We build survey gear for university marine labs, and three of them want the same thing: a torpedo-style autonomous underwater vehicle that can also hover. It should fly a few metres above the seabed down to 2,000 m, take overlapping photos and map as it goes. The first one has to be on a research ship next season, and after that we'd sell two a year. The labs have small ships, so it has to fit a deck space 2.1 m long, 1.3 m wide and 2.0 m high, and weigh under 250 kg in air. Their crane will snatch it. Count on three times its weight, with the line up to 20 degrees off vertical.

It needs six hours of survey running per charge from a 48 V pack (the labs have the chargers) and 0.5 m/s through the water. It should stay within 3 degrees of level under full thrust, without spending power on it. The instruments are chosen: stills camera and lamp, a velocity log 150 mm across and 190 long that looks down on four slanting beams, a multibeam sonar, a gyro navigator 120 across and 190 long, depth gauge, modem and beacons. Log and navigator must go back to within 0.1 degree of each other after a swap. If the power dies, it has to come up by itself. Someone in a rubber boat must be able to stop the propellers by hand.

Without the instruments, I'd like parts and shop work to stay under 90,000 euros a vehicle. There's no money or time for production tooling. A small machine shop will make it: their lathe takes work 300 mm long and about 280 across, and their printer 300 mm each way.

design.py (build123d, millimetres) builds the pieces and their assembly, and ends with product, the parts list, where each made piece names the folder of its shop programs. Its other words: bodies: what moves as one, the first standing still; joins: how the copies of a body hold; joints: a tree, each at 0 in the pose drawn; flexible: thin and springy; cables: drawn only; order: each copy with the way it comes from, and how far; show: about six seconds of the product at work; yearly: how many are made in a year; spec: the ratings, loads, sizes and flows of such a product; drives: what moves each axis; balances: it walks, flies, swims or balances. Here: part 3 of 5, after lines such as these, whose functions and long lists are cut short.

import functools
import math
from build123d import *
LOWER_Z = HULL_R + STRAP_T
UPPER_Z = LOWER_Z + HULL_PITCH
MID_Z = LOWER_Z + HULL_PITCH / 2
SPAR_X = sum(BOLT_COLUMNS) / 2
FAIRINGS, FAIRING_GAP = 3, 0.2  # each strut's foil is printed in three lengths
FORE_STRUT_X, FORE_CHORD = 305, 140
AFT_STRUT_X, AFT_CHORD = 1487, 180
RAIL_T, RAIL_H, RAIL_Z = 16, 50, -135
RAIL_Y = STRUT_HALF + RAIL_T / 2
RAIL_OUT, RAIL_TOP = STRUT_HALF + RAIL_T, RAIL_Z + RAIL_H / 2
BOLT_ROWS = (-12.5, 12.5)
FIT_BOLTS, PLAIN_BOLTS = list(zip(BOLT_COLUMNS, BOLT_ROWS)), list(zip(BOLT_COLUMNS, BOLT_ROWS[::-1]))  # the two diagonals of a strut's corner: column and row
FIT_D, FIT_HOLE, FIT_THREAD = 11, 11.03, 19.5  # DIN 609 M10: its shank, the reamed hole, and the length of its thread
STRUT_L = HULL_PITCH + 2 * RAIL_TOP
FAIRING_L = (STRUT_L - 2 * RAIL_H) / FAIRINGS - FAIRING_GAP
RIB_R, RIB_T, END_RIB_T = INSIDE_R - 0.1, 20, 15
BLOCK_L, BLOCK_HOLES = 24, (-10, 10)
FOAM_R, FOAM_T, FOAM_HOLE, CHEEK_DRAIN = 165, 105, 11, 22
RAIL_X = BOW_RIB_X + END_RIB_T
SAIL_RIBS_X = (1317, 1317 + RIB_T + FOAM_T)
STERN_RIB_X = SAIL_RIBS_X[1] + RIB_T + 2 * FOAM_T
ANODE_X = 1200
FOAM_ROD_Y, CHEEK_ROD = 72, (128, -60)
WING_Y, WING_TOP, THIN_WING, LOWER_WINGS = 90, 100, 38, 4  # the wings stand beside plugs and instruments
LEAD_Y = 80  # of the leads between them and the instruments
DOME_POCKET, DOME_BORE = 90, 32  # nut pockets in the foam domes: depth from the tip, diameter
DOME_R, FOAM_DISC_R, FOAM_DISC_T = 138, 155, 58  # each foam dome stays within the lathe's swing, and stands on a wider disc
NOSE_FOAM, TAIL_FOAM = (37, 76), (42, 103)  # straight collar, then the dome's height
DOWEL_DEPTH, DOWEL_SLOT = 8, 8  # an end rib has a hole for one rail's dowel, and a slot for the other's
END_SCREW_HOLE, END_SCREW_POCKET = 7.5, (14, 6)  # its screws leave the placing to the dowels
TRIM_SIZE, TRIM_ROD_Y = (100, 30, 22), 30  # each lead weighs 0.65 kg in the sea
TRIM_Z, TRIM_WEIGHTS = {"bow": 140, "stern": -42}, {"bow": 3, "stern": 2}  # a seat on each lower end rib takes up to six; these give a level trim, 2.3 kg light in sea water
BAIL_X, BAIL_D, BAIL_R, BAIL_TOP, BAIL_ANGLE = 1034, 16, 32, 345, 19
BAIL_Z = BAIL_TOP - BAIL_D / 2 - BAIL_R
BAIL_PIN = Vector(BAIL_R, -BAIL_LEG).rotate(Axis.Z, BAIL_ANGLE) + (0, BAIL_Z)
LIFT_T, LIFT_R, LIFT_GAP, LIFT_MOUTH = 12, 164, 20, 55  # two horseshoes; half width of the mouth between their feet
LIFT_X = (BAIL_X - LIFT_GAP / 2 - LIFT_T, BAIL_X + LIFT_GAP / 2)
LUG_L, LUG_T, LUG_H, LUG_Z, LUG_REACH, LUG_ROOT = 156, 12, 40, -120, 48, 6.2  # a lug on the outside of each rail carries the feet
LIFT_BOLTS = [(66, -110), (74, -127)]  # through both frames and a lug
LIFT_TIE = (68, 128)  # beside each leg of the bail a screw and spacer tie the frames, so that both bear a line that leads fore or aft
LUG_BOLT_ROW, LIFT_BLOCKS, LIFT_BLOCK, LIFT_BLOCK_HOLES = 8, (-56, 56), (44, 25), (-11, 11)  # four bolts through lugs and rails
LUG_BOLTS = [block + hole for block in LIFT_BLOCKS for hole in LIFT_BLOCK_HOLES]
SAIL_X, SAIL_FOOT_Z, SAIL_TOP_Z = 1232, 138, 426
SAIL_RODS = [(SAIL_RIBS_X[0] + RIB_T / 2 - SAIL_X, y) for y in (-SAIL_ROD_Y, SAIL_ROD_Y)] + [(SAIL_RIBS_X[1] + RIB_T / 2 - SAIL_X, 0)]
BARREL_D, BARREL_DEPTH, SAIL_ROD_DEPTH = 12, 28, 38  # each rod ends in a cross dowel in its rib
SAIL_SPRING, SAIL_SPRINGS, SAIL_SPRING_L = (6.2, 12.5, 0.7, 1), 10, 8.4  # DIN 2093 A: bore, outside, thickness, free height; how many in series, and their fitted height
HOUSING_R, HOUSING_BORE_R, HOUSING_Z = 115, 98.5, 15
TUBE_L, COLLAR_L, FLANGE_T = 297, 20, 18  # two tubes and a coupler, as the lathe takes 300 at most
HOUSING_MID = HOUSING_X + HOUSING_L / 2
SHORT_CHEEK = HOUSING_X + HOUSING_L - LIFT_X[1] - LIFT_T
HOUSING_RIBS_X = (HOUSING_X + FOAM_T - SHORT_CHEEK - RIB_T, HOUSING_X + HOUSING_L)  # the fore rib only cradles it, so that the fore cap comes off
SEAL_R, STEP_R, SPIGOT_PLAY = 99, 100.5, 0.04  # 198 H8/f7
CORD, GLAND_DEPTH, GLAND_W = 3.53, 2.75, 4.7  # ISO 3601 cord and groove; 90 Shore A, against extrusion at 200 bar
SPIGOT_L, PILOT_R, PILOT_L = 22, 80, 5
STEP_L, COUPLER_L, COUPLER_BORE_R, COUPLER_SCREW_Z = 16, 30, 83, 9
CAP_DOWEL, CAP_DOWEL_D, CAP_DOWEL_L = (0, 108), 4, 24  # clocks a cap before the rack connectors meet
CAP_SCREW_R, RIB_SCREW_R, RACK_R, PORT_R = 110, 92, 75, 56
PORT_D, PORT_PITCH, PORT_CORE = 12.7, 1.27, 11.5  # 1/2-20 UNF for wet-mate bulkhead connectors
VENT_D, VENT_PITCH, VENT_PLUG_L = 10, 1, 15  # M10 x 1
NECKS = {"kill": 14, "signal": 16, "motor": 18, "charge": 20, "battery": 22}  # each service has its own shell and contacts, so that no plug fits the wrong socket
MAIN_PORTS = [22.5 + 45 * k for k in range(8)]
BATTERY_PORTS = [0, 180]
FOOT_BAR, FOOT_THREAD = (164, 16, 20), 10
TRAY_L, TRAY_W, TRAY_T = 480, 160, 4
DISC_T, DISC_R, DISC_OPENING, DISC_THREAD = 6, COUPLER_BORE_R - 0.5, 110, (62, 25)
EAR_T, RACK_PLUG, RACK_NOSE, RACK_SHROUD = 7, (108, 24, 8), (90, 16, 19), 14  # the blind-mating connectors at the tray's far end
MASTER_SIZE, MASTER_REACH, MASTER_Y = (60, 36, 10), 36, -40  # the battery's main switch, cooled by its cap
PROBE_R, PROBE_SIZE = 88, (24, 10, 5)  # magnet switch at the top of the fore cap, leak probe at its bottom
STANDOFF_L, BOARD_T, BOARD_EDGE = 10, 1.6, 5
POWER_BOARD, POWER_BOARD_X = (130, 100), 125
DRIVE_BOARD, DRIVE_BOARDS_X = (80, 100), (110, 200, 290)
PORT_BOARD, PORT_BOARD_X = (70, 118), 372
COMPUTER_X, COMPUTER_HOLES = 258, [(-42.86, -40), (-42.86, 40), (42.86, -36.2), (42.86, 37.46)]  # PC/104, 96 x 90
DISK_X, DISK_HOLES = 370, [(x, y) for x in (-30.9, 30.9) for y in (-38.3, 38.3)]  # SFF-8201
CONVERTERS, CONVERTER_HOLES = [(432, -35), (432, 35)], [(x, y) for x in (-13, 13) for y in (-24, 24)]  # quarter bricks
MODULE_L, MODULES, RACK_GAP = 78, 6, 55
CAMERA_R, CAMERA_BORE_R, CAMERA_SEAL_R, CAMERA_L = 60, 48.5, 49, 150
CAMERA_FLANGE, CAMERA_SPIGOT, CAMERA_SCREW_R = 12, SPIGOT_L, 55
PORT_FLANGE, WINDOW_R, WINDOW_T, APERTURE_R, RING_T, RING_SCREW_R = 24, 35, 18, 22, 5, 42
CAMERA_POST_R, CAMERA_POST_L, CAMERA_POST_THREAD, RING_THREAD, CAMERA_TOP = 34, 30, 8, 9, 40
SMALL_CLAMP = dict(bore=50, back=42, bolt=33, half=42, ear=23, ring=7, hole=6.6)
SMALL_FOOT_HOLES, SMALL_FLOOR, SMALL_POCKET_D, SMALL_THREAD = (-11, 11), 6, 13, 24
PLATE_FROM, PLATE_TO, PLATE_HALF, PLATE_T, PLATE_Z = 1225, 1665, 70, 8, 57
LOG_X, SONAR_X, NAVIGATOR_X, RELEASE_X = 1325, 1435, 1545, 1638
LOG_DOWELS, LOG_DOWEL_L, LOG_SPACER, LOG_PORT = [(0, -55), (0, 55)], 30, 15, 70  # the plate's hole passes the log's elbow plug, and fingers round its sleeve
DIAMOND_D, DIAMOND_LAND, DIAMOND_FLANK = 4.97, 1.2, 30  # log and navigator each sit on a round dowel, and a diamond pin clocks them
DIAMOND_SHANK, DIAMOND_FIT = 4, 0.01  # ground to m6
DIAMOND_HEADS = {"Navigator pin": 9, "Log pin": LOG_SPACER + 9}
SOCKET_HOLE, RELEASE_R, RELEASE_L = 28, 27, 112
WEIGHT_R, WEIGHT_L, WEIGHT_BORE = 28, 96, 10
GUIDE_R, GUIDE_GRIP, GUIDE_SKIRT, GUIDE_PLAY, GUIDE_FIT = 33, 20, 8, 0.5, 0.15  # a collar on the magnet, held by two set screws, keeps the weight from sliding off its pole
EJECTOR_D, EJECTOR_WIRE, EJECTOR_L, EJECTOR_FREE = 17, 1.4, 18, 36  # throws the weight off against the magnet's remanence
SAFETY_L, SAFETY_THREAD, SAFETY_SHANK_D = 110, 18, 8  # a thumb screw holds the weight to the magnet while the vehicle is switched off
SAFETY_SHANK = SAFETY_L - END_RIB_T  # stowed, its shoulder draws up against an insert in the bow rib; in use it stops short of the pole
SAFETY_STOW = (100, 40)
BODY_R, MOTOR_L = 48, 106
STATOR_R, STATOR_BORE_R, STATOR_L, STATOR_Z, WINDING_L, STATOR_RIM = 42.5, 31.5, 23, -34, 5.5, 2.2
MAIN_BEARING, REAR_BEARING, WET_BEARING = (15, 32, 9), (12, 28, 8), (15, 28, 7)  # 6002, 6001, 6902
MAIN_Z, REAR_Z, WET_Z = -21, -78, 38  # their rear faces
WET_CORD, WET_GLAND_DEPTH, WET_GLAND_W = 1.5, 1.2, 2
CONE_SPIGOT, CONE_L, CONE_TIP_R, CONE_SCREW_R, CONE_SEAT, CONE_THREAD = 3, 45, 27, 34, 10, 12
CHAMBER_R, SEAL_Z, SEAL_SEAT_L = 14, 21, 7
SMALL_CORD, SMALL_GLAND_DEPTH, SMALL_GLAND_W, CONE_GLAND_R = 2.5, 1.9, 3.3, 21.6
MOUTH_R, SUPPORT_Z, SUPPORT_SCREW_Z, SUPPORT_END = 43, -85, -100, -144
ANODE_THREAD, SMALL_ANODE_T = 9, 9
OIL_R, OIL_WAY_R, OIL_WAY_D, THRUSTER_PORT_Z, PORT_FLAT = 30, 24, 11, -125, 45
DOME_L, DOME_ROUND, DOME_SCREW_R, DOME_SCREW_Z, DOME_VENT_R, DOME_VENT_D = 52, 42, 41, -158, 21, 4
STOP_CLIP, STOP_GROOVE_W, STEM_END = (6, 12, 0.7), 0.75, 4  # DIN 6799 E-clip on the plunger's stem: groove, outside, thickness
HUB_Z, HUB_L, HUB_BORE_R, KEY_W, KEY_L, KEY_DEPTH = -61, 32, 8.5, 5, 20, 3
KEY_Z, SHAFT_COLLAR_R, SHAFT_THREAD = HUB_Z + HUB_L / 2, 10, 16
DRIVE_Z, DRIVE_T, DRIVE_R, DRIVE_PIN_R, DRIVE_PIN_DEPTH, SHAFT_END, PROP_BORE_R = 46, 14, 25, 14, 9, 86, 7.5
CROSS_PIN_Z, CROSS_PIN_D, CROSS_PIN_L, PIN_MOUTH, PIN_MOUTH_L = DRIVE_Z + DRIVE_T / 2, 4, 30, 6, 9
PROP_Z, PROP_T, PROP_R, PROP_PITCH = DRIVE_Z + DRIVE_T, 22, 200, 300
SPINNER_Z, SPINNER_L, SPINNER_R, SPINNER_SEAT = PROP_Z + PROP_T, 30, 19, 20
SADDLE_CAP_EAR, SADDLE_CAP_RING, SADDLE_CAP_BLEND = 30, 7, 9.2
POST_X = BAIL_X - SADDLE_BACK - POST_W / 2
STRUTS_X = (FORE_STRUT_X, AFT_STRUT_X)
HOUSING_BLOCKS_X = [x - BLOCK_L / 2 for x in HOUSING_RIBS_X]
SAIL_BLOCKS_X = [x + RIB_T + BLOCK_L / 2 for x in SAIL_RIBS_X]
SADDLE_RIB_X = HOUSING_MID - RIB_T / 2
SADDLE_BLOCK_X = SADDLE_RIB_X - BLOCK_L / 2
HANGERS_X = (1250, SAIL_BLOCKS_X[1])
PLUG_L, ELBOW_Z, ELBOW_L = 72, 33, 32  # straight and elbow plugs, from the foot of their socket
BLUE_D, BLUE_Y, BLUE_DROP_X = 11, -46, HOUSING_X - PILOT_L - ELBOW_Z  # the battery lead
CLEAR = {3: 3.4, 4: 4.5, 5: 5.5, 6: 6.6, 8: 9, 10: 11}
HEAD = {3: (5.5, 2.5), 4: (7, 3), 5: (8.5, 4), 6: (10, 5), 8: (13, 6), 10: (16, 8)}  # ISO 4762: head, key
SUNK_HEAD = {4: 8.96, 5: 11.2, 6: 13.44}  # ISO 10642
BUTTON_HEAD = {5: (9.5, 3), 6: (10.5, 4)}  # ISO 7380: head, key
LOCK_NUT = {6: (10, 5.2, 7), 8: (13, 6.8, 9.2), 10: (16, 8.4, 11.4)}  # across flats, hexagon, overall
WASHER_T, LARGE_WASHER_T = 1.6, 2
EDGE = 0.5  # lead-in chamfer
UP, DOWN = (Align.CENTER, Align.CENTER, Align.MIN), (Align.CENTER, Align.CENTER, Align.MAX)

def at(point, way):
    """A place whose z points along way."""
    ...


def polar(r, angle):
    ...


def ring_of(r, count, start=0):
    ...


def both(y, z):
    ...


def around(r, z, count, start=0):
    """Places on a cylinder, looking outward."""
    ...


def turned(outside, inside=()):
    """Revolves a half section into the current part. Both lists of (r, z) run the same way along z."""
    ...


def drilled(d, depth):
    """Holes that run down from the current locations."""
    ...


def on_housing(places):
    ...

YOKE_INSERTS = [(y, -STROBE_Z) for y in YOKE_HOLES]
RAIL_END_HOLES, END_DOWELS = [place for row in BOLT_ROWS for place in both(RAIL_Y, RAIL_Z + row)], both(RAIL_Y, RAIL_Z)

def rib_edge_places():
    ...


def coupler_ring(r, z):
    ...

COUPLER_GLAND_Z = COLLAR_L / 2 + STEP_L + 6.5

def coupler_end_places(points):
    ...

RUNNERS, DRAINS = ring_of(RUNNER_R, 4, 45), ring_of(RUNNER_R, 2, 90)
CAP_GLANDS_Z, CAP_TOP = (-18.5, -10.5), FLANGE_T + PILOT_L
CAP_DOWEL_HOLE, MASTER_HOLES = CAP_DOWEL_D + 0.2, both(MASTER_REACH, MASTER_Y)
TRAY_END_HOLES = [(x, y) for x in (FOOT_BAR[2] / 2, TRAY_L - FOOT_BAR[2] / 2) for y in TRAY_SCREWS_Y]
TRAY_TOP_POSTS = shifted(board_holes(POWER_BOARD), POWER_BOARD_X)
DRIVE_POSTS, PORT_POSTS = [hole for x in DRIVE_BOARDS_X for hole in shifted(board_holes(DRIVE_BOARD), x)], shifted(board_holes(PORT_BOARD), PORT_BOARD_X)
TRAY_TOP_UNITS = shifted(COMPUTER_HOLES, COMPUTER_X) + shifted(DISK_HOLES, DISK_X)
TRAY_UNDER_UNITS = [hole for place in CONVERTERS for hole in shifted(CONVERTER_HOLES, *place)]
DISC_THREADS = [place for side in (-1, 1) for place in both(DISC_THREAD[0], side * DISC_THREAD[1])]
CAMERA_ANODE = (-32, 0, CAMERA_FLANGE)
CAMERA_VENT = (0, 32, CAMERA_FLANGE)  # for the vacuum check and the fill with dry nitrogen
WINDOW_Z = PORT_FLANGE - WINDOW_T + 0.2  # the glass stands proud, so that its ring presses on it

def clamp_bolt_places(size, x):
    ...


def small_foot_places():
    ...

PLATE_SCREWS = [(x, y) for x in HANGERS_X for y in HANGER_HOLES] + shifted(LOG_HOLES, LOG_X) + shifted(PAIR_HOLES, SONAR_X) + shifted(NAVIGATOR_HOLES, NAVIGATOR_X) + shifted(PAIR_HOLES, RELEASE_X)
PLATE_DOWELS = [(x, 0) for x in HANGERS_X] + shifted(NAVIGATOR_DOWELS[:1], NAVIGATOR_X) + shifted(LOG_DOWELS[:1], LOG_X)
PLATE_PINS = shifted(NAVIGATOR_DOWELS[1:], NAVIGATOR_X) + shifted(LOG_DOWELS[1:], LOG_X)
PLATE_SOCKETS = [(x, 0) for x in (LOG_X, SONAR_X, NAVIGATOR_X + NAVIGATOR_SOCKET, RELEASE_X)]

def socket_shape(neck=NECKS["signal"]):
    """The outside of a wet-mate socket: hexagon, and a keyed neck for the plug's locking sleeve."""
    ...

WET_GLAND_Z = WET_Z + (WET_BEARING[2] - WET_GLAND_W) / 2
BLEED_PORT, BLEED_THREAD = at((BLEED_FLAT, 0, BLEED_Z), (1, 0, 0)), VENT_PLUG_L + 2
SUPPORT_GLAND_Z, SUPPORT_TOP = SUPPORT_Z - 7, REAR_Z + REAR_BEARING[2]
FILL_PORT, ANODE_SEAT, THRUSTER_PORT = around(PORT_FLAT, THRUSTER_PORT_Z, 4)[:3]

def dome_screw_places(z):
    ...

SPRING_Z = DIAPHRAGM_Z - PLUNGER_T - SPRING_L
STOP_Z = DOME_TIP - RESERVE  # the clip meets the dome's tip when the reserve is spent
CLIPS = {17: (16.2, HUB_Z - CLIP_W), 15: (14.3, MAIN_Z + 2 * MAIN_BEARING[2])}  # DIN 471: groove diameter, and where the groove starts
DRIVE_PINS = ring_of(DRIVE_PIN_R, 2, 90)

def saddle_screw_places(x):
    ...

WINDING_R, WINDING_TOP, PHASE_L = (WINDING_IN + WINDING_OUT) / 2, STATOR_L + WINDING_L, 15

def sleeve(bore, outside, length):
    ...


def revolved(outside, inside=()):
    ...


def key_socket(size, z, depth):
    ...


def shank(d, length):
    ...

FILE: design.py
@functools.cache
def cap_screw(d, length):
    head, key = HEAD[d]
    with BuildPart() as screw:
        turned([*shank(d, length), (d / 2, 0), (head / 2, 0), (head / 2, 0.9 * d), (0.45 * head, d)])
        key_socket(key, d, 0.55 * d)
    return screw.part


def sunk_screw(d, length):
    with BuildPart() as screw:
        turned([*shank(d, length), (d / 2, (d - SUNK_HEAD[d]) / 2), (SUNK_HEAD[d] / 2, 0)])
        key_socket(HEAD[d][1] * 0.8, 0, 0.44 * d)
    return screw.part


def button_screw(d, length):
    (head, key), height = BUTTON_HEAD[d], 0.55 * d
    with BuildPart() as screw:
        turned([*shank(d, length), (d / 2, 0), (head / 2, 0), (head / 2, 0.15 * height), (0.45 * head, 0.42 * height), (0.34 * head, 0.75 * height), (0.62 * key, height)])
        key_socket(key, height, 0.32 * d)
    return screw.part


def fit_bolt(d, length):
    with BuildPart() as bolt:
        with BuildSketch():
            RegularPolygon(LOCK_NUT[d][0] / 2, 6, major_radius=False)
        extrude(amount=0.64 * d)
        turned([*shank(d, length), (d / 2, FIT_THREAD - length), (FIT_D / 2, FIT_THREAD + 1 - length), (FIT_D / 2, 0)])
    return bolt.part


def threaded_insert(inside, outside, length):
    return revolved([(outside / 2 - EDGE, -length), (outside / 2, EDGE - length), (outside / 2, 0)], [(inside / 2, -length), (inside / 2, 0)])


def make_cross_dowel():
    with BuildPart() as barrel:
        Cylinder(BARREL_D / 2, RIB_T, align=UP)
        chamfer(barrel.edges().filter_by(GeomType.CIRCLE), EDGE)
        with Locations(at((0, 0, RIB_T / 2), (0, 1, 0))):
            Hole(3)
        Box(1.2, BARREL_D, 2, align=UP, mode=Mode.SUBTRACT)  # the driver's slot, in line with the thread
    return barrel.part


def make_sail_spring():
    """Disc springs, face to face, as fitted."""
    bore, outside, thickness, _ = SAIL_SPRING
    pitch = SAIL_SPRING_L / SAIL_SPRINGS
    cone = pitch - thickness
    gaps = lambda rim, root, first: [corner for k in range(first, SAIL_SPRINGS, 2) for corner in ((rim, k * pitch - cone), (root, k * pitch), (rim, k * pitch + cone))]
    return revolved([(outside / 2, 0), *gaps(outside / 2, bore / 2 + EDGE, 1), (outside / 2, SAIL_SPRING_L)], [(bore / 2, 0), *gaps(bore / 2, outside / 2 - EDGE, 2), (bore / 2, SAIL_SPRING_L)])


def set_screw(d, length):
    with BuildPart() as screw:
        turned([*shank(d, length), (d / 2, 0)])
        key_socket(d / 2, 0, 2 * d / 3)
    return screw.part


@functools.cache
def lock_nut(d):
    flats, hexagon, overall = LOCK_NUT[d]
    with BuildPart() as nut:
        with BuildSketch():
            RegularPolygon(flats / 2, 6, major_radius=False)
        extrude(amount=hexagon)
        turned([(0.47 * flats, hexagon), (0.4 * flats, overall)])
        Hole(d / 2)
    return nut.part


def rod(d, length):
    return revolved([*shank(d, length), (d / 2, 0)])


def dowel(d, length):
    return revolved([(0.4 * d, 0), (d / 2, 0.1 * d), (d / 2, length - 0.1 * d), (0.4 * d, length)])

def diamond_pin(head):
    """Its shank is pressed into the navigation plate up to the shoulder. Of its head only two lands are left, on its x axis."""
    r, slope = (DIAMOND_SHANK + DIAMOND_FIT) / 2, math.tan(math.radians(DIAMOND_FLANK))
    reach = math.sqrt(DIAMOND_D**2 - DIAMOND_LAND**2) / 2 + DIAMOND_LAND / 2 / slope
    with BuildPart() as pin:
        turned([(r - EDGE, -PLATE_T), (r, EDGE - PLATE_T), (r, 0), (DIAMOND_D / 2, 0), (DIAMOND_D / 2, head - EDGE), (DIAMOND_D / 2 - EDGE, head)])
        with BuildSketch():
            Circle(DIAMOND_D)
            Polygon((reach, 0), (0, reach * slope), (-reach, 0), (0, -reach * slope), align=None, mode=Mode.SUBTRACT)
        extrude(amount=head, mode=Mode.SUBTRACT)
    return pin.part


def o_ring(bore, cord):
    with BuildPart() as ring:
        Torus((bore + cord) / 2, cord / 2)
    return ring.part


def stretched_ring(seal_r):
    """An O-ring as it lies on the root of its groove."""
    return o_ring(2 * (seal_r - GLAND_DEPTH), CORD)


def bearing_ring(size, inner):
    bore, outside, width = size
    parting = bore + 0.32 * (outside - bore)
    return sleeve(bore, parting, width) if inner else sleeve(parting + 0.2, outside, width)


def e_clip(groove, outside, thickness):
    with BuildPart() as clip:
        with BuildSketch():
            Circle(outside / 2)
            Circle(groove / 2, mode=Mode.SUBTRACT)
            Rectangle(outside, 0.88 * groove, align=(Align.MIN, Align.CENTER), mode=Mode.SUBTRACT)
        extrude(amount=thickness)
    return clip.part


def circlip(d):
    inner = CLIPS[d][0] / 2
    with BuildPart() as clip:
        with BuildSketch():
            with Locations((0, 0.4)):
                Circle(inner + 1.8)
            with Locations(*both(3.3, -inner - 0.6)):
                Circle(2.4)
                Circle(0.85, mode=Mode.SUBTRACT)
            Circle(inner, mode=Mode.SUBTRACT)
            Rectangle(3.3, 2 * inner, align=(Align.CENTER, Align.MAX), mode=Mode.SUBTRACT)
        extrude(amount=1)
    return clip.part


def make_key():
    with BuildPart() as key:
        with BuildSketch():
            SlotOverall(KEY_L, KEY_W)
        extrude(amount=KEY_W)
    return key.part


def standoff(length):
    with BuildPart() as post:
        Cylinder(3.245, length, align=UP)
        chamfer(post.edges().filter_by(GeomType.CIRCLE), 0.44)
        with BuildSketch():
            RegularPolygon(2.75, 6, major_radius=False, rotation=30)
        extrude(amount=length, mode=Mode.INTERSECT)
        turned([(1.2, -6), (1.5, -5.7), (1.5, -0.75), (1.175, -0.75), (1.175, 0)])
        with Locations((0, 0, length)):
            drilled(3, 6)
    return post.part


PLUG_SLEEVE = [(3, 10), (3, 26), (1, 28)]  # radii count from the socket's neck
STRAIGHT_BOOT, ELBOW_BOOT, BLANK_BOOT, KEY_BOOT = [(1, 50), (-2, PLUG_L)], [(1, 40), (-1, 42)], [(1, 40), (-1, 44)], [(1, 40), (4, 44), (4, 50)]
# Every connector by name: its service, what it is, and for a plug its boot. Live ends are female.
CONTACTS = {"signal": "8 contacts of 5 A", "motor": "3 contacts of 15 A and 5 of 3 A", "battery": "4 contacts of 20 A and 4 of 3 A", "charge": "2 contacts of 15 A and 2 of 3 A", "kill": "2 contacts of 5 A"}
SOCKETS = {"Socket": ("signal", "socket"), "Motor socket": ("motor", "socket"), "Battery outlet": ("battery", "female socket"), "Battery inlet": ("battery", "male socket"), "Charge socket": ("charge", "female socket"), "Kill socket": ("kill", "female socket")}
MOULDINGS = {
    "Straight plug": ("signal", "cable plug", STRAIGHT_BOOT), "Elbow plug": ("signal", "elbow plug", ELBOW_BOOT), "Dummy plug": ("signal", "dummy plug", BLANK_BOOT),
    "Motor plug": ("motor", "cable plug", STRAIGHT_BOOT), "Motor elbow": ("motor", "elbow plug", ELBOW_BOOT),
    "Battery plug": ("battery", "female cable plug", STRAIGHT_BOOT), "Battery elbow": ("battery", "male elbow plug", ELBOW_BOOT),
    "Battery key": ("charge", "plug that shorts its pilot pair", KEY_BOOT), "Kill plug": ("kill", "cable plug", STRAIGHT_BOOT),
}


def bulkhead(name):
    with BuildPart() as socket:
        add(socket_shape(NECKS[SOCKETS[name][0]]))
        Cylinder(PORT_D / 2, 13, align=DOWN)
    return socket.part


def plug(name):
    service, _, boot = MOULDINGS[name]
    neck = NECKS[service] / 2
    with BuildPart() as moulding:
        turned([(neck + r, z) for r, z in PLUG_SLEEVE + boot])
        if boot is ELBOW_BOOT:
            with Locations(at((0, 0, ELBOW_Z), (1, 0, 0))):
                Cone(7.5, 6.5, ELBOW_L, align=UP)
        Cylinder(neck, 22, align=UP, mode=Mode.SUBTRACT)
    return moulding.part


def make_port_plug():
    with BuildPart() as screw:
        turned([(4.5, -VENT_PLUG_L), (VENT_D / 2, EDGE - VENT_PLUG_L), (VENT_D / 2, 0), (7.5, 0), (7.5, 2.5), (7, 3)])
        key_socket(5, 3, 5)
    return screw.part


def check_valve():
    with BuildPart() as valve:
        with BuildSketch():
            RegularPolygon(8, 6, major_radius=False)
        extrude(amount=7)
        turned([(4.5, -VENT_PLUG_L), (VENT_D / 2, EDGE - VENT_PLUG_L), (VENT_D / 2, 7), (7, 7), (7, 13), (6, 14)])
    return valve.part


def make_trim_weight():
    with BuildPart() as weight:
        Box(*TRIM_SIZE, align=UP)
        fillet(weight.edges().filter_by(Axis.Z), 8)
        with Locations(*both(TRIM_ROD_Y, 0)):
            Hole(CLEAR[6] / 2)
    return weight.part


WEIGHT_OUTSIDE = [(WEIGHT_R - 1, -WEIGHT_L), (WEIGHT_R, 1 - WEIGHT_L), (WEIGHT_R, -1), (WEIGHT_R - 1, 0)]
WEIGHT_INSIDE = [(WEIGHT_BORE / 2, -WEIGHT_L), (WEIGHT_BORE / 2, -EJECTOR_L), (EJECTOR_D / 2 + 0.5, -EJECTOR_L), (EJECTOR_D / 2 + 0.5, 0)]


def make_drop_weight():
    """Bored for the safety screw, and pocketed for the ejector spring."""
    with BuildPart() as weight:
        turned(WEIGHT_OUTSIDE, WEIGHT_INSIDE)
    return weight.part


GUIDE_OUTSIDE = [(GUIDE_R, -GUIDE_SKIRT), (GUIDE_R, GUIDE_GRIP)]
GUIDE_INSIDE = [(WEIGHT_R + GUIDE_PLAY + 1, -GUIDE_SKIRT), (WEIGHT_R + GUIDE_PLAY, 3 - GUIDE_SKIRT), (WEIGHT_R + GUIDE_PLAY, 1), (RELEASE_R + GUIDE_FIT, 1), (RELEASE_R + GUIDE_FIT, GUIDE_GRIP - 1), (RELEASE_R + GUIDE_FIT + EDGE, GUIDE_GRIP)]
GUIDE_SCREWS, GUIDE_WALL = around(GUIDE_R, GUIDE_GRIP / 2, 2, 90), GUIDE_R - RELEASE_R


def make_weight_guide():
    with BuildPart() as guide:
        turned(GUIDE_OUTSIDE, GUIDE_INSIDE)
        with Locations(*GUIDE_SCREWS):
            drilled(3, GUIDE_WALL + 1)
    return guide.part


def make_ejector_spring():
    return sleeve(EJECTOR_D - 2 * EJECTOR_WIRE, EJECTOR_D, EJECTOR_L)


def make_safety_screw():
    with BuildPart() as screw:
        turned([*shank(6, SAFETY_L), (3, -SAFETY_SHANK), (SAFETY_SHANK_D / 2, -SAFETY_SHANK), (SAFETY_SHANK_D / 2, 0), (7, 0), (7, 5), (12, 6), (12, 12), (11, 13)])
    return screw.part


def cable_tie(section, run, d):
    """A band drawn tight round a section and the lead that lies on it."""
    with BuildSketch(mode=Mode.PRIVATE) as lead:
        with Locations(run):
            Circle(d / 2)
    with BuildSketch(mode=Mode.PRIVATE) as bundle:
        make_hull(section.edges() + lead.edges())
    with BuildPart() as tie:
        with BuildSketch():
            offset(bundle.sketch, 1.2)
            add(bundle.sketch, mode=Mode.SUBTRACT)
        extrude(amount=2.4, both=True)
    return tie.part


# ======== Where every copy goes, in the order in which it is put in

PLACES, JOINS, CABLES, DRIVES, JOINTS = {}, [], [], [], []
BODIES = {"frame": []}
HERE, REVERSE = Pos(), Rot(0, 180, 0)
PX, NX, PY, NY, PZ, NZ = (1, 0, 0), (-1, 0, 0), (0, 1, 0), (0, -1, 0), (0, 0, 1), (0, 0, -1)
UPPER, LOWER = Pos(Z=UPPER_Z), Pos(Z=LOWER_Z)
LOWER_FRAME = LOWER * Rot(180, 0, 0)


def station(x):
    """A cross plane of a hull: its x is to starboard, its y up, its z aft."""
    return Plane.YZ.offset(x).location


def spot(place, *point):
    return (place * Pos(*point)).position


def heading(place, way):
    return tuple(round(v, 5) + 0.0 for v in spot(place, *way) - place.position)


def lifted(places, z):
    return [place * Pos(Z=z) for place in places]


def on_face(points, z, way=PZ):
    return [at((x, y, z), way) for x, y in points]


def join(how, firsts, seconds):
    """Joins copies pair by pair, or each of them to a single second one."""
    JOINS.extend([first, seconds[k % len(seconds)], how] for k, first in enumerate(firsts))


class Unit:
    """Something that is built in one frame. It notes each copy's place, and the step that brings it in."""

    def __init__(self, frame=HERE, steps=None):
        self.frame, self.steps = frame, [] if steps is None else steps

    def within(self, frame):
        """Goes on with the same steps in another frame."""
        return Unit(self.frame * frame, self.steps)

    def copy(self, name, place):
        PLACES.setdefault(name, []).append(self.frame * place)
        return f"{name}-{len(PLACES[name])}"

    def put(self, name, places, way=None, travel=60, **how):
        """Copies come in along way, or else along their own z; those that come the same way share a step."""
        ways, names = {}, []
        for place in places:
            names.append(self.copy(name, place))
            ways.setdefault(heading(self.frame, way) if way else heading(self.frame * place, PZ), []).append(names[-1])
        self.steps += [{"put": some, **(how or {"from": along, "travel": travel})} for along, some in ways.items()]
        return names

    def together(self, names, place, way, travel=60):
        """The parts of one bought unit."""
        copies = [self.copy(name, place) for name in names]
        self.steps.append({"put": copies, "from": heading(self.frame, way), "travel": travel})
        return copies

    def mount(self, name, unit, way, travel, **how):
        self.steps += [{"group": name, "steps": unit.steps}, {"put": ["@" + name], **(how or {"from": heading(self.frame, way), "travel": travel})}]

    def screws(self, name, places, washer=None):
        """Screws or nuts, each on its washer if one is named."""
        if washer:
            self.put(washer, places, travel=20)
        rise = {None: 0, "Large washer": LARGE_WASHER_T}.get(washer, WASHER_T)
        return self.put(name, lifted(places, rise), travel=SCREWS[name][1] + 10 if name in SCREWS else 30)

    def through_rails(self, d, stations, rows=BOLT_ROWS, reach=RAIL_OUT, length=90, name=None):
        spots = [(x, RAIL_Z + row) for x in stations for row in rows]
        self.screws(name or f"Screw M{d}x{length}", [at((x, -reach, z), NY) for x, z in spots])
        self.screws(f"Lock nut M{d}", [at((x, reach, z), PY) for x, z in spots])

    def tie_rods(self, name, spots, x0, x1, way=PX):
        """Rods along the hull that clamp what lies between two stations."""
        self.put(name, [at(((x0 + x1 + RODS[name][1]) / 2, y, z), PX) for y, z in spots], way, RODS[name][1] + 100)
        self.screws("Lock nut M8", [at((x, y, z), way) for x, way in ((x0, NX), (x1, PX)) for y, z in spots], "Large washer")

    def elbow(self, socket, toward, name="Elbow plug"):
        """An elbow plug whose lead leaves toward a point of the product; gives the end of its boot."""
        aim = spot((self.frame * socket).inverse(), *toward)
        place = socket * Rot(Z=round(math.degrees(math.atan2(aim.Y, aim.X))))
        self.put(name, [place], travel=14)
        return spot(self.frame * place, ELBOW_L, 0, ELBOW_Z)

    def straight(self, socket, name="Straight plug"):
        self.put(name, [socket], travel=14)
        return spot(self.frame * socket, 0, 0, PLUG_L)


def lead(d, corners, finish="black rubber", frame=HERE):
    """A cable along a line of corners, each bent to a little over three diameters."""
    points, through = [spot(frame, *corner) for corner in corners], []
    ways = [(b - a).normalized() for a, b in zip(points, points[1:])]
    through.append((points[0], ways[0]))
    for point, before, after in zip(points[1:], ways, ways[1:]):
        run = max(3.15 * d * math.tan(math.radians(before.get_angle(after)) / 2), d)
        through += [(point - before * run, before), (point + after * run, after)]
    through.append((points[-1], ways[-1]))
    CABLES.append({"d": d, "finish": finish, "through": [["frame", [round(v, 1) for v in point], [round(v, 3) for v in way]] for point, way in through]})


SCREWS = {f"Screw M{d}x{length}": (d, length) for d, lengths in {3: (6, 8), 4: (12, 20, 25, 35), 5: (16, 30), 6: (12, 16, 20, 35, 45, 70), 8: (40, 55, 70, 90, 140), 10: (60, 90, 110)}.items() for length in lengths}
SUNK_SCREWS = {"Support screw": (4, 16), "Coupler screw": (5, 25), "Frame screw": (6, 40)}
BUTTON_SCREWS, FIT_BOLT = {"Skin screw": (5, 16), "End rib screw": (6, 25)}, (10, 90)
STANDARDS = {**dict.fromkeys(SCREWS, "ISO4762"), **dict.fromkeys(SUNK_SCREWS, "ISO10642"), **dict.fromkeys(BUTTON_SCREWS, "ISO7380")}
RODS = {"Cheek rod": (8, 695), "Long cheek rod": (8, 1000), "Wing rod": (8, 500), "Nose rod": (8, 230), "Tail rod": (8, 510), "Arm rod": (8, 600), "Sail rod": (6, 325), "Rack rod": (6, 555), "Trim rod": (6, 170)}
SCREWS |= SUNK_SCREWS | BUTTON_SCREWS | {"Fit bolt": FIT_BOLT}
# The socket in each port of the three caps
FORE_SOCKETS = dict(zip(MAIN_PORTS, ["Socket", "Kill socket", *["Socket"] * 4, "Battery inlet", "Socket"]))
AFT_SOCKETS = dict(zip(MAIN_PORTS, ["Socket"] * 5 + ["Motor socket"] * 3))
BATTERY_SOCKETS = dict(zip(BATTERY_PORTS, ["Charge socket", "Battery outlet"]))
O_RINGS = {"Window O-ring": (56, SMALL_CORD), "Cone O-ring": (44, SMALL_CORD), "Support O-ring": (82, SMALL_CORD), "Bearing O-ring": (WET_BEARING[1], WET_CORD)}
CAP_RINGS = {"Bore O-ring": (188, SEAL_R), "Camera O-ring": (90, CAMERA_SEAL_R)}  # bore as sold, and the seal's radius: stretched 2 to 3 %, they can't hang out of their grooves
CAP_Z = COLLAR_L / 2 + TUBE_L
HOUSING = station(HOUSING_MID) * Pos(0, HOUSING_Z)
AFT_CAP, FORE_CAP = Pos(Z=CAP_Z), REVERSE * Pos(Z=CAP_Z)
RACK = Rot(Z=-90)  # the tray stands on edge, so that its far end doesn't sag
TRAY = RACK * Plane((0, FOOT_BAR[1] / 2, -SPIGOT_L), x_dir=NZ, z_dir=PY).location

DISC_Z, RACK_PLUGS = -SPIGOT_L - RACK_GAP, [Pos(0, side * DISC_THREAD[1]) for side in (-1, 1)]
POWER_PLACE, DRIVE_PLACES = Pos(POWER_BOARD_X, 0, TRAY_T) * Rot(Z=180), [Pos(x, 0) * Rot(180, 0, 0) for x in DRIVE_BOARDS_X]
PORT_PLACE = Pos(PORT_BOARD_X, 0) * Rot(180, 0, 0)


def port(angle):
    return Pos(*polar(PORT_R, angle), CAP_TOP)


def fit_anode(unit, seat):
    """It lies on a bare seat; the screws in their bare threads bond the neighbouring pieces to it."""
    unit.put("Small anode", [seat])
    unit.screws("Screw M5x16", lifted([seat], SMALL_ANODE_T))


def build_thruster(name, frame):
    unit, turning = Unit(frame), BODIES.setdefault(name + " propeller", [])

    def bearing(where, size, place, way):
        inner, outer = where.together([f"Bearing {size} inner", f"Bearing {size} outer"], place, way)
        turning.append(inner)
        return [inner], [outer]

    housing = unit.put("Motor housing", [HERE])
    motor = Pos(Z=STATOR_Z) * Rot(180, 0, 0)
    stator = unit.together(["Stator", "Windings", "Hall board"], motor, NZ, 100)
    join("glue", stator[:1], housing)
    mains = [bearing(unit, 6002, Pos(Z=MAIN_Z + k * MAIN_BEARING[2]), PZ) for k in range(2)]

    spindle = Unit(frame)
    shaft = spindle.put("Shaft", [HERE])
    turning += shaft + spindle.put("Hub key", [Plane((HUB_BORE_R - KEY_DEPTH, 0, KEY_Z), x_dir=PZ, z_dir=PX).location])
    hub = spindle.put("Rotor hub", [HERE], NZ)
    turning += hub + spindle.put("Circlip 17", [Pos(Z=HUB_Z - 1)], in_place="opened")
    rotor = spindle.put("Rotor", [motor], NZ)
    join("glue", rotor, hub)
    back = bearing(spindle, 6001, Pos(Z=REAR_Z), NZ)
    join("press", back[0], shaft)
    unit.mount(name + " spindle", spindle, NZ, 200)
    turning += rotor + unit.put("Circlip 15", [Pos(Z=CLIPS[15][1])], in_place="opened")
    seal = unit.put("Seal head", [HERE], PZ, 100)
    join("press", seal + [inner[0] for inner, _ in mains], shaft)
    turning += seal

    nose = Unit(frame)
    cone = nose.put("Output cone", [HERE])
    join("press", nose.put("Seal seat", [Pos(Z=SEAL_Z)], NZ), cone)
    nose.put("Bearing O-ring", [Pos(Z=WET_GLAND_Z + WET_GLAND_W / 2)], in_place="opened")
    unit.put("Cone O-ring", [Pos(Z=SMALL_CORD / 2 - SMALL_GLAND_DEPTH - 0.3)], PZ, 100)
    unit.mount(name + " cone", nose, PZ, 100)
    unit.screws("Screw M4x20", on_face(ring_of(CONE_SCREW_R, 4, 45), CONE_SEAT))
    wet = bearing(unit, 6902, Pos(Z=WET_Z), PZ)  # slid in by hand, flush with the cone; neither ring is pressed, so it keeps all its clearance
    join("glue", wet[0], shaft)  # retaining compound

    rear = Unit(frame)
    rear.put("Rear support", [HERE])
    rear.put("Support O-ring", [Pos(Z=SUPPORT_GLAND_Z + SMALL_GLAND_W / 2)], in_place="opened")
    rear.put("Motor socket", [THRUSTER_PORT])
    rear.put("Fill valve", [FILL_PORT])
    fit_anode(rear, ANODE_SEAT)
    unit.mount(name + " support", rear, NZ, 60)
    unit.screws("Support screw", around(BODY_R, SUPPORT_SCREW_Z, 4, 45))
    unit.put("Diaphragm", [HERE], NZ)

    dome = Unit(frame)
    dome.put("Compensator dome", [HERE])
    dome.put("Compensator spring", [Pos(Z=SPRING_Z)], PZ)
    dome.put("Plunger", [HERE], PZ)
    dome.put("Stop clip", [Pos(Z=STOP_Z - STOP_GROOVE_W)], NX, 15)
    unit.mount(name + " dome", dome, NZ, 60)
    unit.screws("Screw M4x25", dome_screw_places(DOME_SCREW_Z))
    # Stood shaft up, it is pumped full through the fill valve until no air leaves the bleed port; that is shut, and the plunger pumped out to its mark
    unit.put("Port plug", [BLEED_PORT])

    plate = unit.put("Drive plate", [HERE], PZ)
    pins = unit.put("Cross pin", [at((-CROSS_PIN_L / 2, 0, CROSS_PIN_Z), PX)]) + unit.put("Drive pin", on_face(DRIVE_PINS, PROP_Z - DRIVE_PIN_DEPTH))
    join("press", pins, plate)
    turning += plate + pins
    end = STATOR_Z - STATOR_L - WINDING_L
    lead(3, [(-WINDING_R, 0, end), (-WINDING_R, 0, end - 6), (2 - OIL_WAY_R, 0, SUPPORT_Z + 4), (2 - OIL_WAY_R, 0, THRUSTER_PORT_Z), (13 - PORT_FLAT, 0, THRUSTER_PORT_Z)], "red rubber", frame)
    lead(2, [(WINDING_R, 0, end - 2.5), (WINDING_R, 0, end - 7), (OIL_WAY_R - 2, 0, SUPPORT_Z + 4), (OIL_WAY_R - 2, 0, THRUSTER_PORT_Z + 3), (13 - PORT_FLAT, 0, THRUSTER_PORT_Z + 3)], "grey rubber", frame)  # Hall sensors
    JOINTS.append({"name": name, "type": "hinge", "on": "frame", "moves": name + " propeller", "at": tuple(frame.position), "axis": heading(frame, PZ)})
    DRIVES.append({"joint": name, "by": [stator[0], rotor[0]], "rated": 2.4, "peak": 2.9, "speed": 2520, "brake": False})  # the drive's limit; at rated torque it turns 230 to 300 rpm and pushes 50 to 60 N
    return unit


def clamp_thruster(vehicle, name, saddle, frame, propeller_name):
    """Lays a thruster in its saddle, clamps it, and fits its propeller."""
    seat, shaft = vehicle.within(saddle), vehicle.within(frame)
    seat.mount(name + " thruster", build_thruster(name, frame), PX, 120)
    cap = seat.put("Saddle cap", [HERE], PX)
    seat.screws("Screw M6x45", saddle_screw_places(SADDLE_CAP_EAR))
    join("clamp", cap, [f"Motor housing-{len(PLACES['Motor housing'])}"])
    BODIES[name + " propeller"] += shaft.put(propeller_name, [HERE]) + shaft.put("Spinner", [HERE]) + shaft.put("Spinner screw", [Pos(Z=SPINNER_Z + SPINNER_SEAT)])


def build_cap(name, frame, sockets, vent):
    cap = Unit(frame)
    cap.put(name, [HERE])
    for z in CAP_GLANDS_Z:
        cap.put("Bore O-ring", [Pos(Z=z + GLAND_W / 2)], in_place="opened")
    for kind in dict.fromkeys(sockets.values()):
        cap.put(kind, [port(angle) for angle in sockets if sockets[angle] == kind])
    cap.put(vent, [Pos(Z=CAP_TOP)])
    return cap


def fit_probe(cap, name, side, cap_name):
    probe = cap.put(name, [Pos(0, side * PROBE_R, -SPIGOT_L) * REVERSE], (0, side, 0))
    join("glue", probe, [f"{cap_name}-{len(PLACES[cap_name])}"])


def build_tray(frame):
    tray = Unit(frame)
    tray.put("Tray", [HERE])
    for name, place in [("Computer", Pos(COMPUTER_X, 0, TRAY_T)), ("Disk", Pos(DISK_X, 0, TRAY_T))]:
        tray.put(name, [place])
    tray.screws("Screw M3x8", on_face(TRAY_TOP_UNITS, 0, NZ))
    tray.put("Converter", [Pos(x, y) * Rot(180, 0, 0) for x, y in CONVERTERS])
    tray.screws("Screw M3x8", on_face(TRAY_UNDER_UNITS, TRAY_T))
    for name, boards, posts, z, way in (("Power board", [POWER_PLACE], TRAY_TOP_POSTS, TRAY_T, PZ), ("Drive board", DRIVE_PLACES, DRIVE_POSTS, 0, NZ), ("Port board", [PORT_PLACE], PORT_POSTS, 0, NZ)):
        tray.put("Board standoff", on_face(posts, z, way))
        tray.put(name, lifted(boards, STANDOFF_L))
        tray.screws("Screw M3x6", lifted(on_face(posts, z, way), STANDOFF_L + BOARD_T))
    return tray


def fit_disc(rack, z, name, places):
    """An end disc that lies against z, and the two units on its far face."""
    rack.put("End disc", [Pos(Z=z - DISC_T)], NZ)
    rack.put(name, [Pos(Z=z - DISC_T) * place * REVERSE for place in places])
    rack.screws("Screw M4x12", on_face(DISC_THREADS, z - DISC_T - EAR_T, NZ))


def fit_tray(cap):
    rack, far = cap.within(RACK), -SPIGOT_L - TRAY_L
    rack.put("Tray foot", [Pos(Z=-SPIGOT_L - FOOT_BAR[2])], NZ)
    rack.screws("Screw M6x35", on_face(both(RACK_R, 0), -SPIGOT_L - FOOT_BAR[2], NZ), "Washer M6")
    rack.mount("tray", build_tray(cap.frame * TRAY), PY, 100)
    rack.put("Tray foot", [Pos(Z=far)], NY)
    cap.within(TRAY).screws("Screw M4x12", on_face(TRAY_END_HOLES, TRAY_T))
    fit_disc(rack, far, "Rack plug", RACK_PLUGS)
    rack.screws("Screw M6x35", on_face(both(RACK_R, 0), far - DISC_T, NZ))
    rack.screws("Lock nut M6", on_face(both(RACK_R, 0), far + FOOT_BAR[2]))
    for name, side in (("Magnet switch", 1), ("Leak probe", -1)):
        fit_probe(cap, name, side, "Main cap")


def fit_rack_sockets(cap):
    rack = cap.within(RACK)
    rack.put("Rack spacer", on_face(ring_of(RACK_R, 4), -SPIGOT_L, NZ))
    fit_disc(rack, DISC_Z, "Rack socket", RACK_PLUGS)
    rack.screws("Screw M6x70", on_face(ring_of(RACK_R, 4), DISC_Z - DISC_T, NZ))


def fit_battery(cap):
    fit_probe(cap, "Leak probe", 1, "Battery cap")  # at the bottom, as this housing is turned over
    cap.put("Battery switch", [Pos(0, MASTER_Y, -SPIGOT_L) * REVERSE])
    cap.screws("Screw M4x20", on_face(MASTER_HOLES, -SPIGOT_L - EAR_T, NZ))
    cap.put("Rack rod", on_face(ring_of(RACK_R, 4), 14 - SPIGOT_L - RODS["Rack rod"][1], NZ))
    cap.put("Rack spacer", on_face(ring_of(RACK_R, 4), -SPIGOT_L, NZ), travel=560)
    fuses = Unit(cap.frame * Pos(Z=DISC_Z - DISC_T) * REVERSE)
    fit_disc(fuses, 0, "Fuse holder", [Pos(x, 0) * Rot(Z=90) for x, _ in both(DISC_THREAD[0], 0)])
    cap.mount("fuse disc", fuses, NZ, 520)
    for k in range(MODULES):
        cap.put("Battery module", [Pos(Z=DISC_Z - DISC_T - (k + 1) * MODULE_L)], NZ, 520)
    cap.screws("Lock nut M6", on_face(ring_of(RACK_R, 4), DISC_Z - DISC_T - MODULES * MODULE_L, NZ), "Washer M6")


def build_housing(frame, is_main):
    """The aft cap stays in the vehicle. With the bow unit off, tray and battery draw out along their runners, on their fore caps."""
    housing, kind = Unit(frame), "main" if is_main else "battery"
    coupler = housing.put("Housing coupler", [HERE])
    join("press", housing.put("Rack runner", coupler_end_places(RUNNERS), travel=30), coupler)
    for end in (HERE, REVERSE):
        half = housing.within(end)
        half.put("Bore O-ring", [Pos(Z=COUPLER_GLAND_Z + GLAND_W / 2)], in_place="opened")
        tube = half.put("Housing tube", [Pos(Z=COLLAR_L / 2)], PZ, 320)
        half.screws("Coupler screw", coupler_ring(HOUSING_R, COLLAR_L / 2 + COUPLER_SCREW_Z))
        join("press", half.put("Cap dowel", [Pos(*CAP_DOWEL, CAP_Z - DOWEL_DEPTH)], travel=20), tube)
    caps = [("Main cap", AFT_SOCKETS, fit_rack_sockets), ("Main cap", FORE_SOCKETS, fit_tray)] if is_main else [("Blind cap", {}, None), ("Battery cap", BATTERY_SOCKETS, fit_battery)]
    for (name, sockets, fit), end, place, vent, travel in zip(caps, ("aft", "fore"), (AFT_CAP, FORE_CAP), ("Relief valve", "Port plug"), (120, 600)):
        opening = housing.within(place)
        cap = build_cap(name, opening.frame, sockets, vent)
        if fit:
            fit(cap)
        opening.mount(f"{kind} {end} cap", cap, PZ, travel)
        opening.screws("Screw M5x30", on_face(ring_of(CAP_SCREW_R, 6), FLANGE_T))
    return housing


def build_camera(frame):
    camera = Unit(frame)
    camera.put("Camera tube", [Pos(Z=-CAMERA_L)])
    top, bottom = Unit(frame), Unit(frame * Pos(Z=-CAMERA_L) * REVERSE)
    top.put("Camera cap", [HERE])
    top.put("Socket", [Pos(Z=CAMERA_FLANGE)])
    fit_anode(top, Pos(*CAMERA_ANODE))
    posts = on_face(ring_of(CAMERA_POST_R, 4, 45), -CAMERA_SPIGOT, NZ)
    top.put("Camera standoff", posts)
    top.put("Still camera", [Pos(Z=-CAMERA_SPIGOT - CAMERA_POST_L) * REVERSE])
    top.screws("Screw M3x8", lifted(posts, CAMERA_POST_L + 3))
    bottom.put("Port cap", [HERE])
    bottom.put("Window O-ring", [Pos(Z=WINDOW_Z - SMALL_GLAND_DEPTH + SMALL_CORD / 2 - 0.3)])
    bottom.put("Window", [Pos(Z=WINDOW_Z)])
    bottom.put("Window ring", [Pos(Z=WINDOW_Z + WINDOW_T)])
    bottom.screws("Screw M4x12", on_face(ring_of(RING_SCREW_R, 4), WINDOW_Z + WINDOW_T + RING_T))
    for name, cap, screw, flange in (("camera top", top, "Screw M4x25", CAMERA_FLANGE), ("camera port", bottom, "Screw M4x35", PORT_FLANGE)):
        for z in CAP_GLANDS_Z:
            cap.put("Camera O-ring", [Pos(Z=z + GLAND_W / 2)], in_place="opened")
        end = Unit(cap.frame, camera.steps)
        end.mount(name, cap, PZ, 160)
        end.screws(screw, on_face(ring_of(CAMERA_SCREW_R, 4, 45), flange))
    camera.put("Port plug", [Pos(*CAMERA_VENT)])
    lead(3, [(0, 0, CAMERA_FLANGE - 13), (0, 0, -CAMERA_SPIGOT - CAMERA_POST_L)], frame=frame)
    return camera


def up(x, y, z):
    return (x, y, UPPER_Z + z)


def low(x, y, z):
    return (x, y, LOWER_Z + z)


def fit_strut(unit, name, fairings):
    """The foil's three lengths slide on from the top, and are bonded to the tube."""
    spar = unit.put(name, [Pos(SPAR_X, 0)])
    for k, fairing in enumerate(fairings):
        place = Pos(Z=(k - 1) * (FAIRING_L + FAIRING_GAP)) * Rot(X=0 if k else 180)
        join("glue", unit.put(fairing, [place], PZ, STRUT_L), spar)
    return unit


# ---- The bare frame
vehicle = Unit()
upper, lower, lower_frame = (vehicle.within(frame) for frame in (UPPER, LOWER, LOWER_FRAME))
fit_strut(vehicle.within(Pos(FORE_STRUT_X, 0, MID_Z)), "Fore strut", ["Fore fairing"] * FAIRINGS)
for hull, name in ((lower_frame, "Lower rail"), (upper, "Upper rail")):
    rails = hull.put(name, [Pos(RAIL_X, -RAIL_Y, RAIL_Z) * Rot(90, 0, 0)], NY)
    if hull is lower_frame:
        vehicle.mount("aft strut", fit_strut(Unit(Pos(AFT_STRUT_X, 0, MID_Z)), "Aft strut", ["Aft fairing", "Middle fairing", "Aft fairing"]), NY, 60)
    rails += hull.put(name, [Pos(RAIL_X, RAIL_Y, RAIL_Z) * Rot(90, 0, 0)], PY)
    for bolts, bolt in ((FIT_BOLTS, "Fit bolt"), (PLAIN_BOLTS, None)):  # the fit bolts keep each corner square; all take 20 N m, which the tubes' walls bear
        for column, row in bolts:
            hull.through_rails(10, [x + column for x in STRUTS_X], [row], name=bolt)
    for x, way in ((RAIL_X + DOWEL_DEPTH, NX), (STERN_RIB_X - DOWEL_DEPTH, PX)):
        join("press", hull.put("Plate dowel", [at((x, y, z), way) for y, z in END_DOWELS], travel=20), rails)
lower.put("Thruster post", [Pos(POST_X, 0, -RAIL_TOP)], PZ)
lower_frame.through_rails(10, [POST_X])


def on_block(hull, name, x, block_x, **how):
    """A rib is screwed to its block on the bench; the block is lowered between the rails and bolted."""
    bench = Unit(hull.frame)
    block = bench.put("Rail block", [station(block_x) * Pos(0, RAIL_Z)], PZ)
    way, face = (NX, x) if x < block_x else (PX, x + RIB_T)
    bench.put(name, [station(x)], way)
    if x in HOUSING_RIBS_X:
        bench.put("Rib insert", [station(x) * place * Pos(Z=-0.2) for place in rib_edge_places()], travel=20)
    if x in SAIL_RIBS_X:
        bench.put("Cross dowel", [station(x) * Pos(y, SAIL_FOOT_Z - BARREL_DEPTH) for rod_x, y in SAIL_RODS if x < SAIL_X + rod_x < x + RIB_T], NX, 30)
    bench.screws("Screw M8x40", [at((face, y, RAIL_Z), way) for y in BLOCK_HOLES], "Washer M8")
    hull.mount(f"rib on {block[0]}", bench, PZ, 60, **how)
    hull.through_rails(8, [block_x])

def foam_pair(hull, name, x, length=FOAM_T):
    hull.put(name, [station(x)], PY, 120)
    hull.put(name, [station(x + length) * REVERSE], NY, 120)


def through_frames(unit, d, length, spots):
    unit.screws(f"Screw M{d}x{length}", [at((LIFT_X[0], y, z), NX) for y, z in spots])
    unit.screws(f"Lock nut M{d}", [at((LIFT_X[1] + LIFT_T, y, z), PX) for y, z in spots])


# ---- Lift frames and bail: four M10 bolts, 134 apart at the ends, take the crane's pull and its moment into the rails
upper.put("Lift block", [Pos(BAIL_X + x, 0, RAIL_Z + LUG_BOLT_ROW) * Rot(90, 0, 0) for x in LIFT_BLOCKS], PZ)
for side, way in ((1, PY), (-1, NY)):
    upper.put("Lift lug", [Pos(BAIL_X, side * RAIL_OUT, LUG_Z) * Rot(Z=90 - 90 * side)], way)
upper.through_rails(10, [BAIL_X + x for x in LUG_BOLTS], [LUG_BOLT_ROW], RAIL_OUT + LUG_T, 110)
lift_frames = [station(LIFT_X[0] + LIFT_T) * REVERSE, station(LIFT_X[1])]
upper.put("Lift frame", lift_frames, PZ, 100)
upper.put("Frame spacer", [place * Pos(*LIFT_TIE, -LIFT_GAP) for place in lift_frames], PZ)
upper.screws("Frame screw", [place * Pos(*LIFT_TIE, LIFT_T) for place in lift_frames])
through_frames(upper, 8, 55, [place for bolt in LIFT_BOLTS for place in both(*bolt)])
BAIL_PINS = both(BAIL_PIN.X, BAIL_PIN.Y)
upper.put("Lifting bail", [station(BAIL_X) * Pos(0, BAIL_Z)], PZ, 220)
for y, z in BAIL_PINS:
    upper.put("Bail spacer", [at((x, y, z), PX) for x in (BAIL_X - LIFT_GAP / 2, BAIL_X + BAIL_D / 2)], (0, math.copysign(1, y), 0))
through_frames(upper, 10, 60, BAIL_PINS)

# ---- Each housing slides in from the stern through its saddle ribs, and is screwed to the rib behind it
on_block(lower_frame, "Saddle rib", SADDLE_RIB_X, SADDLE_BLOCK_X)
for hull in (lower_frame, upper):
    fore, aft = HOUSING_RIBS_X
    on_block(hull, "Saddle rib", fore, HOUSING_BLOCKS_X[0])
    hull.mount("main housing" if hull is upper else "battery housing", build_housing(hull.frame * HOUSING, hull is upper), PX, 900)
    on_block(hull, "Housing rib", aft, HOUSING_BLOCKS_X[1], path=[(65, 0, 0), tuple(80 * v for v in heading(hull.frame, PZ))])
    rib_screws = [at((aft + RIB_T, y, z), PX) for y, z in on_housing(ring_of(RIB_SCREW_R, 4, 45))]
    hull.screws("Screw M6x35", rib_screws, "Washer M6")
    hull.put("Anode", [at((ANODE_X, side * RAIL_OUT, RAIL_Z), (0, side, 0)) for side in (-1, 1)])
    hull.screws("Screw M6x20", [at((ANODE_X, side * (RAIL_OUT + 10), RAIL_Z), (0, side, 0)) for side in (-1, 1)])
    eye, anode = rib_screws[3].position + (1.5, 0, -6), Vector(ANODE_X, RAIL_OUT + 11.5, RAIL_Z + 5)
    lead(2.5, [eye, eye + (0, 0, -15), anode + (0, 0, 20), anode], "green rubber", hull.frame)  # bonds the housing to the anodes

# ---- The flotation round the housings: all that the upper hull has room for, and in the lower one enough to carry the trim weights
foam_pair(lower_frame, "Short cheek", fore + RIB_T, SHORT_CHEEK)
for x in (SADDLE_RIB_X - 2 * FOAM_T, SADDLE_RIB_X - FOAM_T, *[SADDLE_RIB_X + RIB_T + k * FOAM_T for k in range(3)]):
    foam_pair(lower_frame, "Foam cheek", x)
lower_frame.tie_rods("Cheek rod", both(*CHEEK_ROD), fore, aft + RIB_T)
CHEEKS_X = fore - 2 * SHORT_CHEEK
for name, x in (("Short cheek", fore - SHORT_CHEEK), ("Bow cheek", CHEEKS_X), ("Lift cheek", LIFT_X[0] - SHORT_CHEEK), ("Short cheek", LIFT_X[1] + LIFT_T)):
    foam_pair(upper, name, x, SHORT_CHEEK)
for k in range(4):
    foam_pair(upper, "Full cheek" if k else "Foam cheek", fore + RIB_T + k * FOAM_T)
foam_pair(upper, "Foam wing", aft + RIB_T)
foam_pair(upper, "Thin wing", aft + RIB_T + FOAM_T, THIN_WING)
upper.tie_rods("Long cheek rod", both(*CHEEK_ROD), CHEEKS_X, aft + RIB_T + FOAM_T + THIN_WING)

# ---- Plugs on the housings
main_aft, main_fore = (upper.within(HOUSING * cap) for cap in (AFT_CAP, FORE_CAP))
battery_fore = lower_frame.within(HOUSING * FORE_CAP)
PLUGS = {name: main_aft.straight(port(angle)) for name, angle in zip(("sonar", "release", "antenna", "navigator", "log"), MAIN_PORTS)}
PLUGS |= {name: main_aft.straight(port(angle), "Motor plug") for name, angle in zip(("port", "starboard", "vertical"), MAIN_PORTS[5:])}
PLUGS |= {name: main_fore.straight(port(MAIN_PORTS[k])) for name, k in (("strobe", 2), ("modem", 4), ("camera", 5), ("depth", 7))}
PLUGS["battery"] = main_fore.straight(port(MAIN_PORTS[6]), "Battery plug")
PLUGS["kill"] = main_fore.straight(port(MAIN_PORTS[1]), "Kill plug")
main_fore.put("Dummy plug", [port(MAIN_PORTS[k]) for k in (0, 3)], travel=14)  # deck data and a spare
battery_fore.put("Battery key", [port(BATTERY_PORTS[0])], travel=14)  # the charger's plug takes its place
BLUE_CORNER = low(BLUE_DROP_X, -PORT_R, 215)
ENDS = {"battery": battery_fore.elbow(port(BATTERY_PORTS[1]), BLUE_CORNER, "Battery elbow")}

# ---- The navigation plate is built on the bench, and rises between the rails
payload, PLATE_TOP = Unit(LOWER), PLATE_Z + PLATE_T
plate = payload.put("Navigation plate", [Pos(PLATE_FROM, 0, PLATE_Z)])
dowels = payload.put("Plate dowel", on_face(PLATE_DOWELS[:2], PLATE_Z)) + payload.put("Plate dowel", on_face(PLATE_DOWELS[2:3], PLATE_TOP, NZ))
join("press", dowels + payload.put("Log dowel", on_face(PLATE_DOWELS[3:], PLATE_TOP, NZ)), plate)
for name, place in zip(DIAMOND_HEADS, on_face(PLATE_PINS, PLATE_Z, NZ)):  # a diamond pin's lands stand square to the line to its dowel
    join("press", payload.put(name, [place]), plate)
payload.put("Hanger", [Rot(180, 0, 0) * station(x) * Pos(0, RAIL_Z) for x in HANGERS_X], PZ)
payload.screws("Screw M6x20", on_face(PLATE_SCREWS[:4], PLATE_Z, NZ))
LOG_TOP, POLE = PLATE_Z - LOG_SPACER, Pos(RELEASE_X, 0, PLATE_Z - RELEASE_L)
payload.put("Log spacer", on_face(PLATE_SCREWS[4:8], LOG_TOP), NZ, 20)
payload.put("Velocity log", [Pos(LOG_X, 0, LOG_TOP)], NZ)
payload.screws("Screw M6x35", on_face(PLATE_SCREWS[4:8], PLATE_TOP))
for name, x in (("Sonar", SONAR_X), ("Navigator", NAVIGATOR_X), ("Weight release", RELEASE_X)):
    payload.put(name, [Pos(x, 0, PLATE_Z)], NZ)
payload.screws("Screw M6x20", on_face(PLATE_SCREWS[8:], PLATE_TOP))
payload.put("Weight guide", [POLE], NZ, 110)
payload.put("Guide set screw", [POLE * place for place in GUIDE_SCREWS], travel=15)
LANE_Z = PLATE_Z + ELBOW_Z
LAST = {"log": low(1420, -55, LOG_TOP + ELBOW_Z), "sonar": low(1467, 55, LANE_Z), "navigator": low(1614, 0, LANE_Z), "release": low(RELEASE_X, LEAD_Y, LANE_Z)}
for (name, corner), (x, y) in zip(LAST.items(), PLATE_SOCKETS):
    ENDS[name] = payload.elbow(Pos(x, y, LOG_TOP if name == "log" else PLATE_Z), corner)
lower.mount("navigation plate", payload, NZ, 300)
lower_frame.through_rails(8, HANGERS_X)


def stack_weights(rib, end):
    """Lead on two rods through an end rib; rib has its origin in the rib's aft face."""
    seats, top = both(TRIM_ROD_Y, TRIM_Z[end]), TRIM_WEIGHTS[end] * TRIM_SIZE[2]
    rib.put("Trim rod", on_face(seats, RODS["Trim rod"][1] - END_RIB_T - WASHER_T - LOCK_NUT[6][2] - 2), travel=40)
    rib.screws("Lock nut M6", on_face(seats, -END_RIB_T, NZ), "Wide washer")
    for k in range(TRIM_WEIGHTS[end]):
        rib.put("Trim weight", [Pos(0, TRIM_Z[end], k * TRIM_SIZE[2])], travel=160)
    rib.screws("Lock nut M6", on_face(seats, top), "Wide washer")


def screw_end_rib(rib):
    rib.screws("End rib screw", on_face(RAIL_END_HOLES, END_RIB_T - END_SCREW_POCKET[1]), "Washer M6")


# ---- Sail ribs, stern ribs and the stern's foam
for x, block in list(zip(SAIL_RIBS_X, SAIL_BLOCKS_X))[::-1]:
    on_block(upper, "Sail rib", x, block)
stern = Unit(LOWER_FRAME * station(STERN_RIB_X))
stern.put("End rib", [HERE])
stern.put("End rib insert", on_face(YOKE_INSERTS, END_RIB_T), travel=20)
stack_weights(stern.within(Pos(Z=END_RIB_T)), "stern")
lower.mount("lower stern", stern, PX, 60)
upper.put("End rib", [station(STERN_RIB_X)])
for hull in (lower_frame, upper):
    screw_end_rib(hull.within(station(STERN_RIB_X)))
for x in (SAIL_RIBS_X[0] + RIB_T, SAIL_RIBS_X[1] + RIB_T, STERN_RIB_X - FOAM_T):
    upper.put("Foam slab", [station(x)], PZ, 320)
for k in range(LOWER_WINGS):
    foam_pair(lower_frame, "Foam wing", STERN_RIB_X - (k + 1) * FOAM_T)
WINGS_X = STERN_RIB_X - LOWER_WINGS * FOAM_T - THIN_WING
foam_pair(lower_frame, "Thin wing", WINGS_X, THIN_WING)
lower_frame.tie_rods("Wing rod", both(*CHEEK_ROD), WINGS_X, STERN_RIB_X + END_RIB_T)
upper.put("Foam disc", [station(STERN_RIB_X + END_RIB_T)])
upper.put("Tail foam", [station(STERN_RIB_X + END_RIB_T + FOAM_DISC_T)])
upper.tie_rods("Tail rod", both(FOAM_ROD_Y, 0), SAIL_RIBS_X[0], STERN_RIB_X + END_RIB_T + FOAM_DISC_T + sum(TAIL_FOAM) - DOME_POCKET)

# ---- Each bow is one unit on its rib. It comes off two dowels with four screws, and goes back where it was.
HALF_TURN, BOW_RIB = Rot(Z=180), station(RAIL_X) * REVERSE


def clamp_instrument(unit, name, clamp, place):
    """clamp is the middle of the clamp's bore, with x pointing away from the rib."""
    holder = unit.within(clamp * Pos(Z=-RIB_T / 2))
    holder.put("Instrument saddle", [HALF_TURN], PX, 100)
    feet = [HALF_TURN * foot for foot in small_foot_places()]
    holder.screws("Screw M6x35", feet, "Washer M6")
    holder.screws("Lock nut M6", [foot * REVERSE for foot in lifted(feet, -SMALL_FLOOR - END_RIB_T)], "Wide washer")
    held = unit.put(name, [place], heading(clamp, PX), 100)
    join("clamp", holder.put("Instrument clamp", [HERE], PX, 30), held)
    holder.screws("Screw M6x45", clamp_bolt_places(SMALL_CLAMP, SMALL_CLAMP["ear"]))


bow = Unit(LOWER)
bow.put("End rib", [Rot(180, 0, 0) * BOW_RIB])
stow = bow.within(Rot(180, 0, 0) * BOW_RIB * on_face([SAFETY_STOW], 0, NZ)[0])
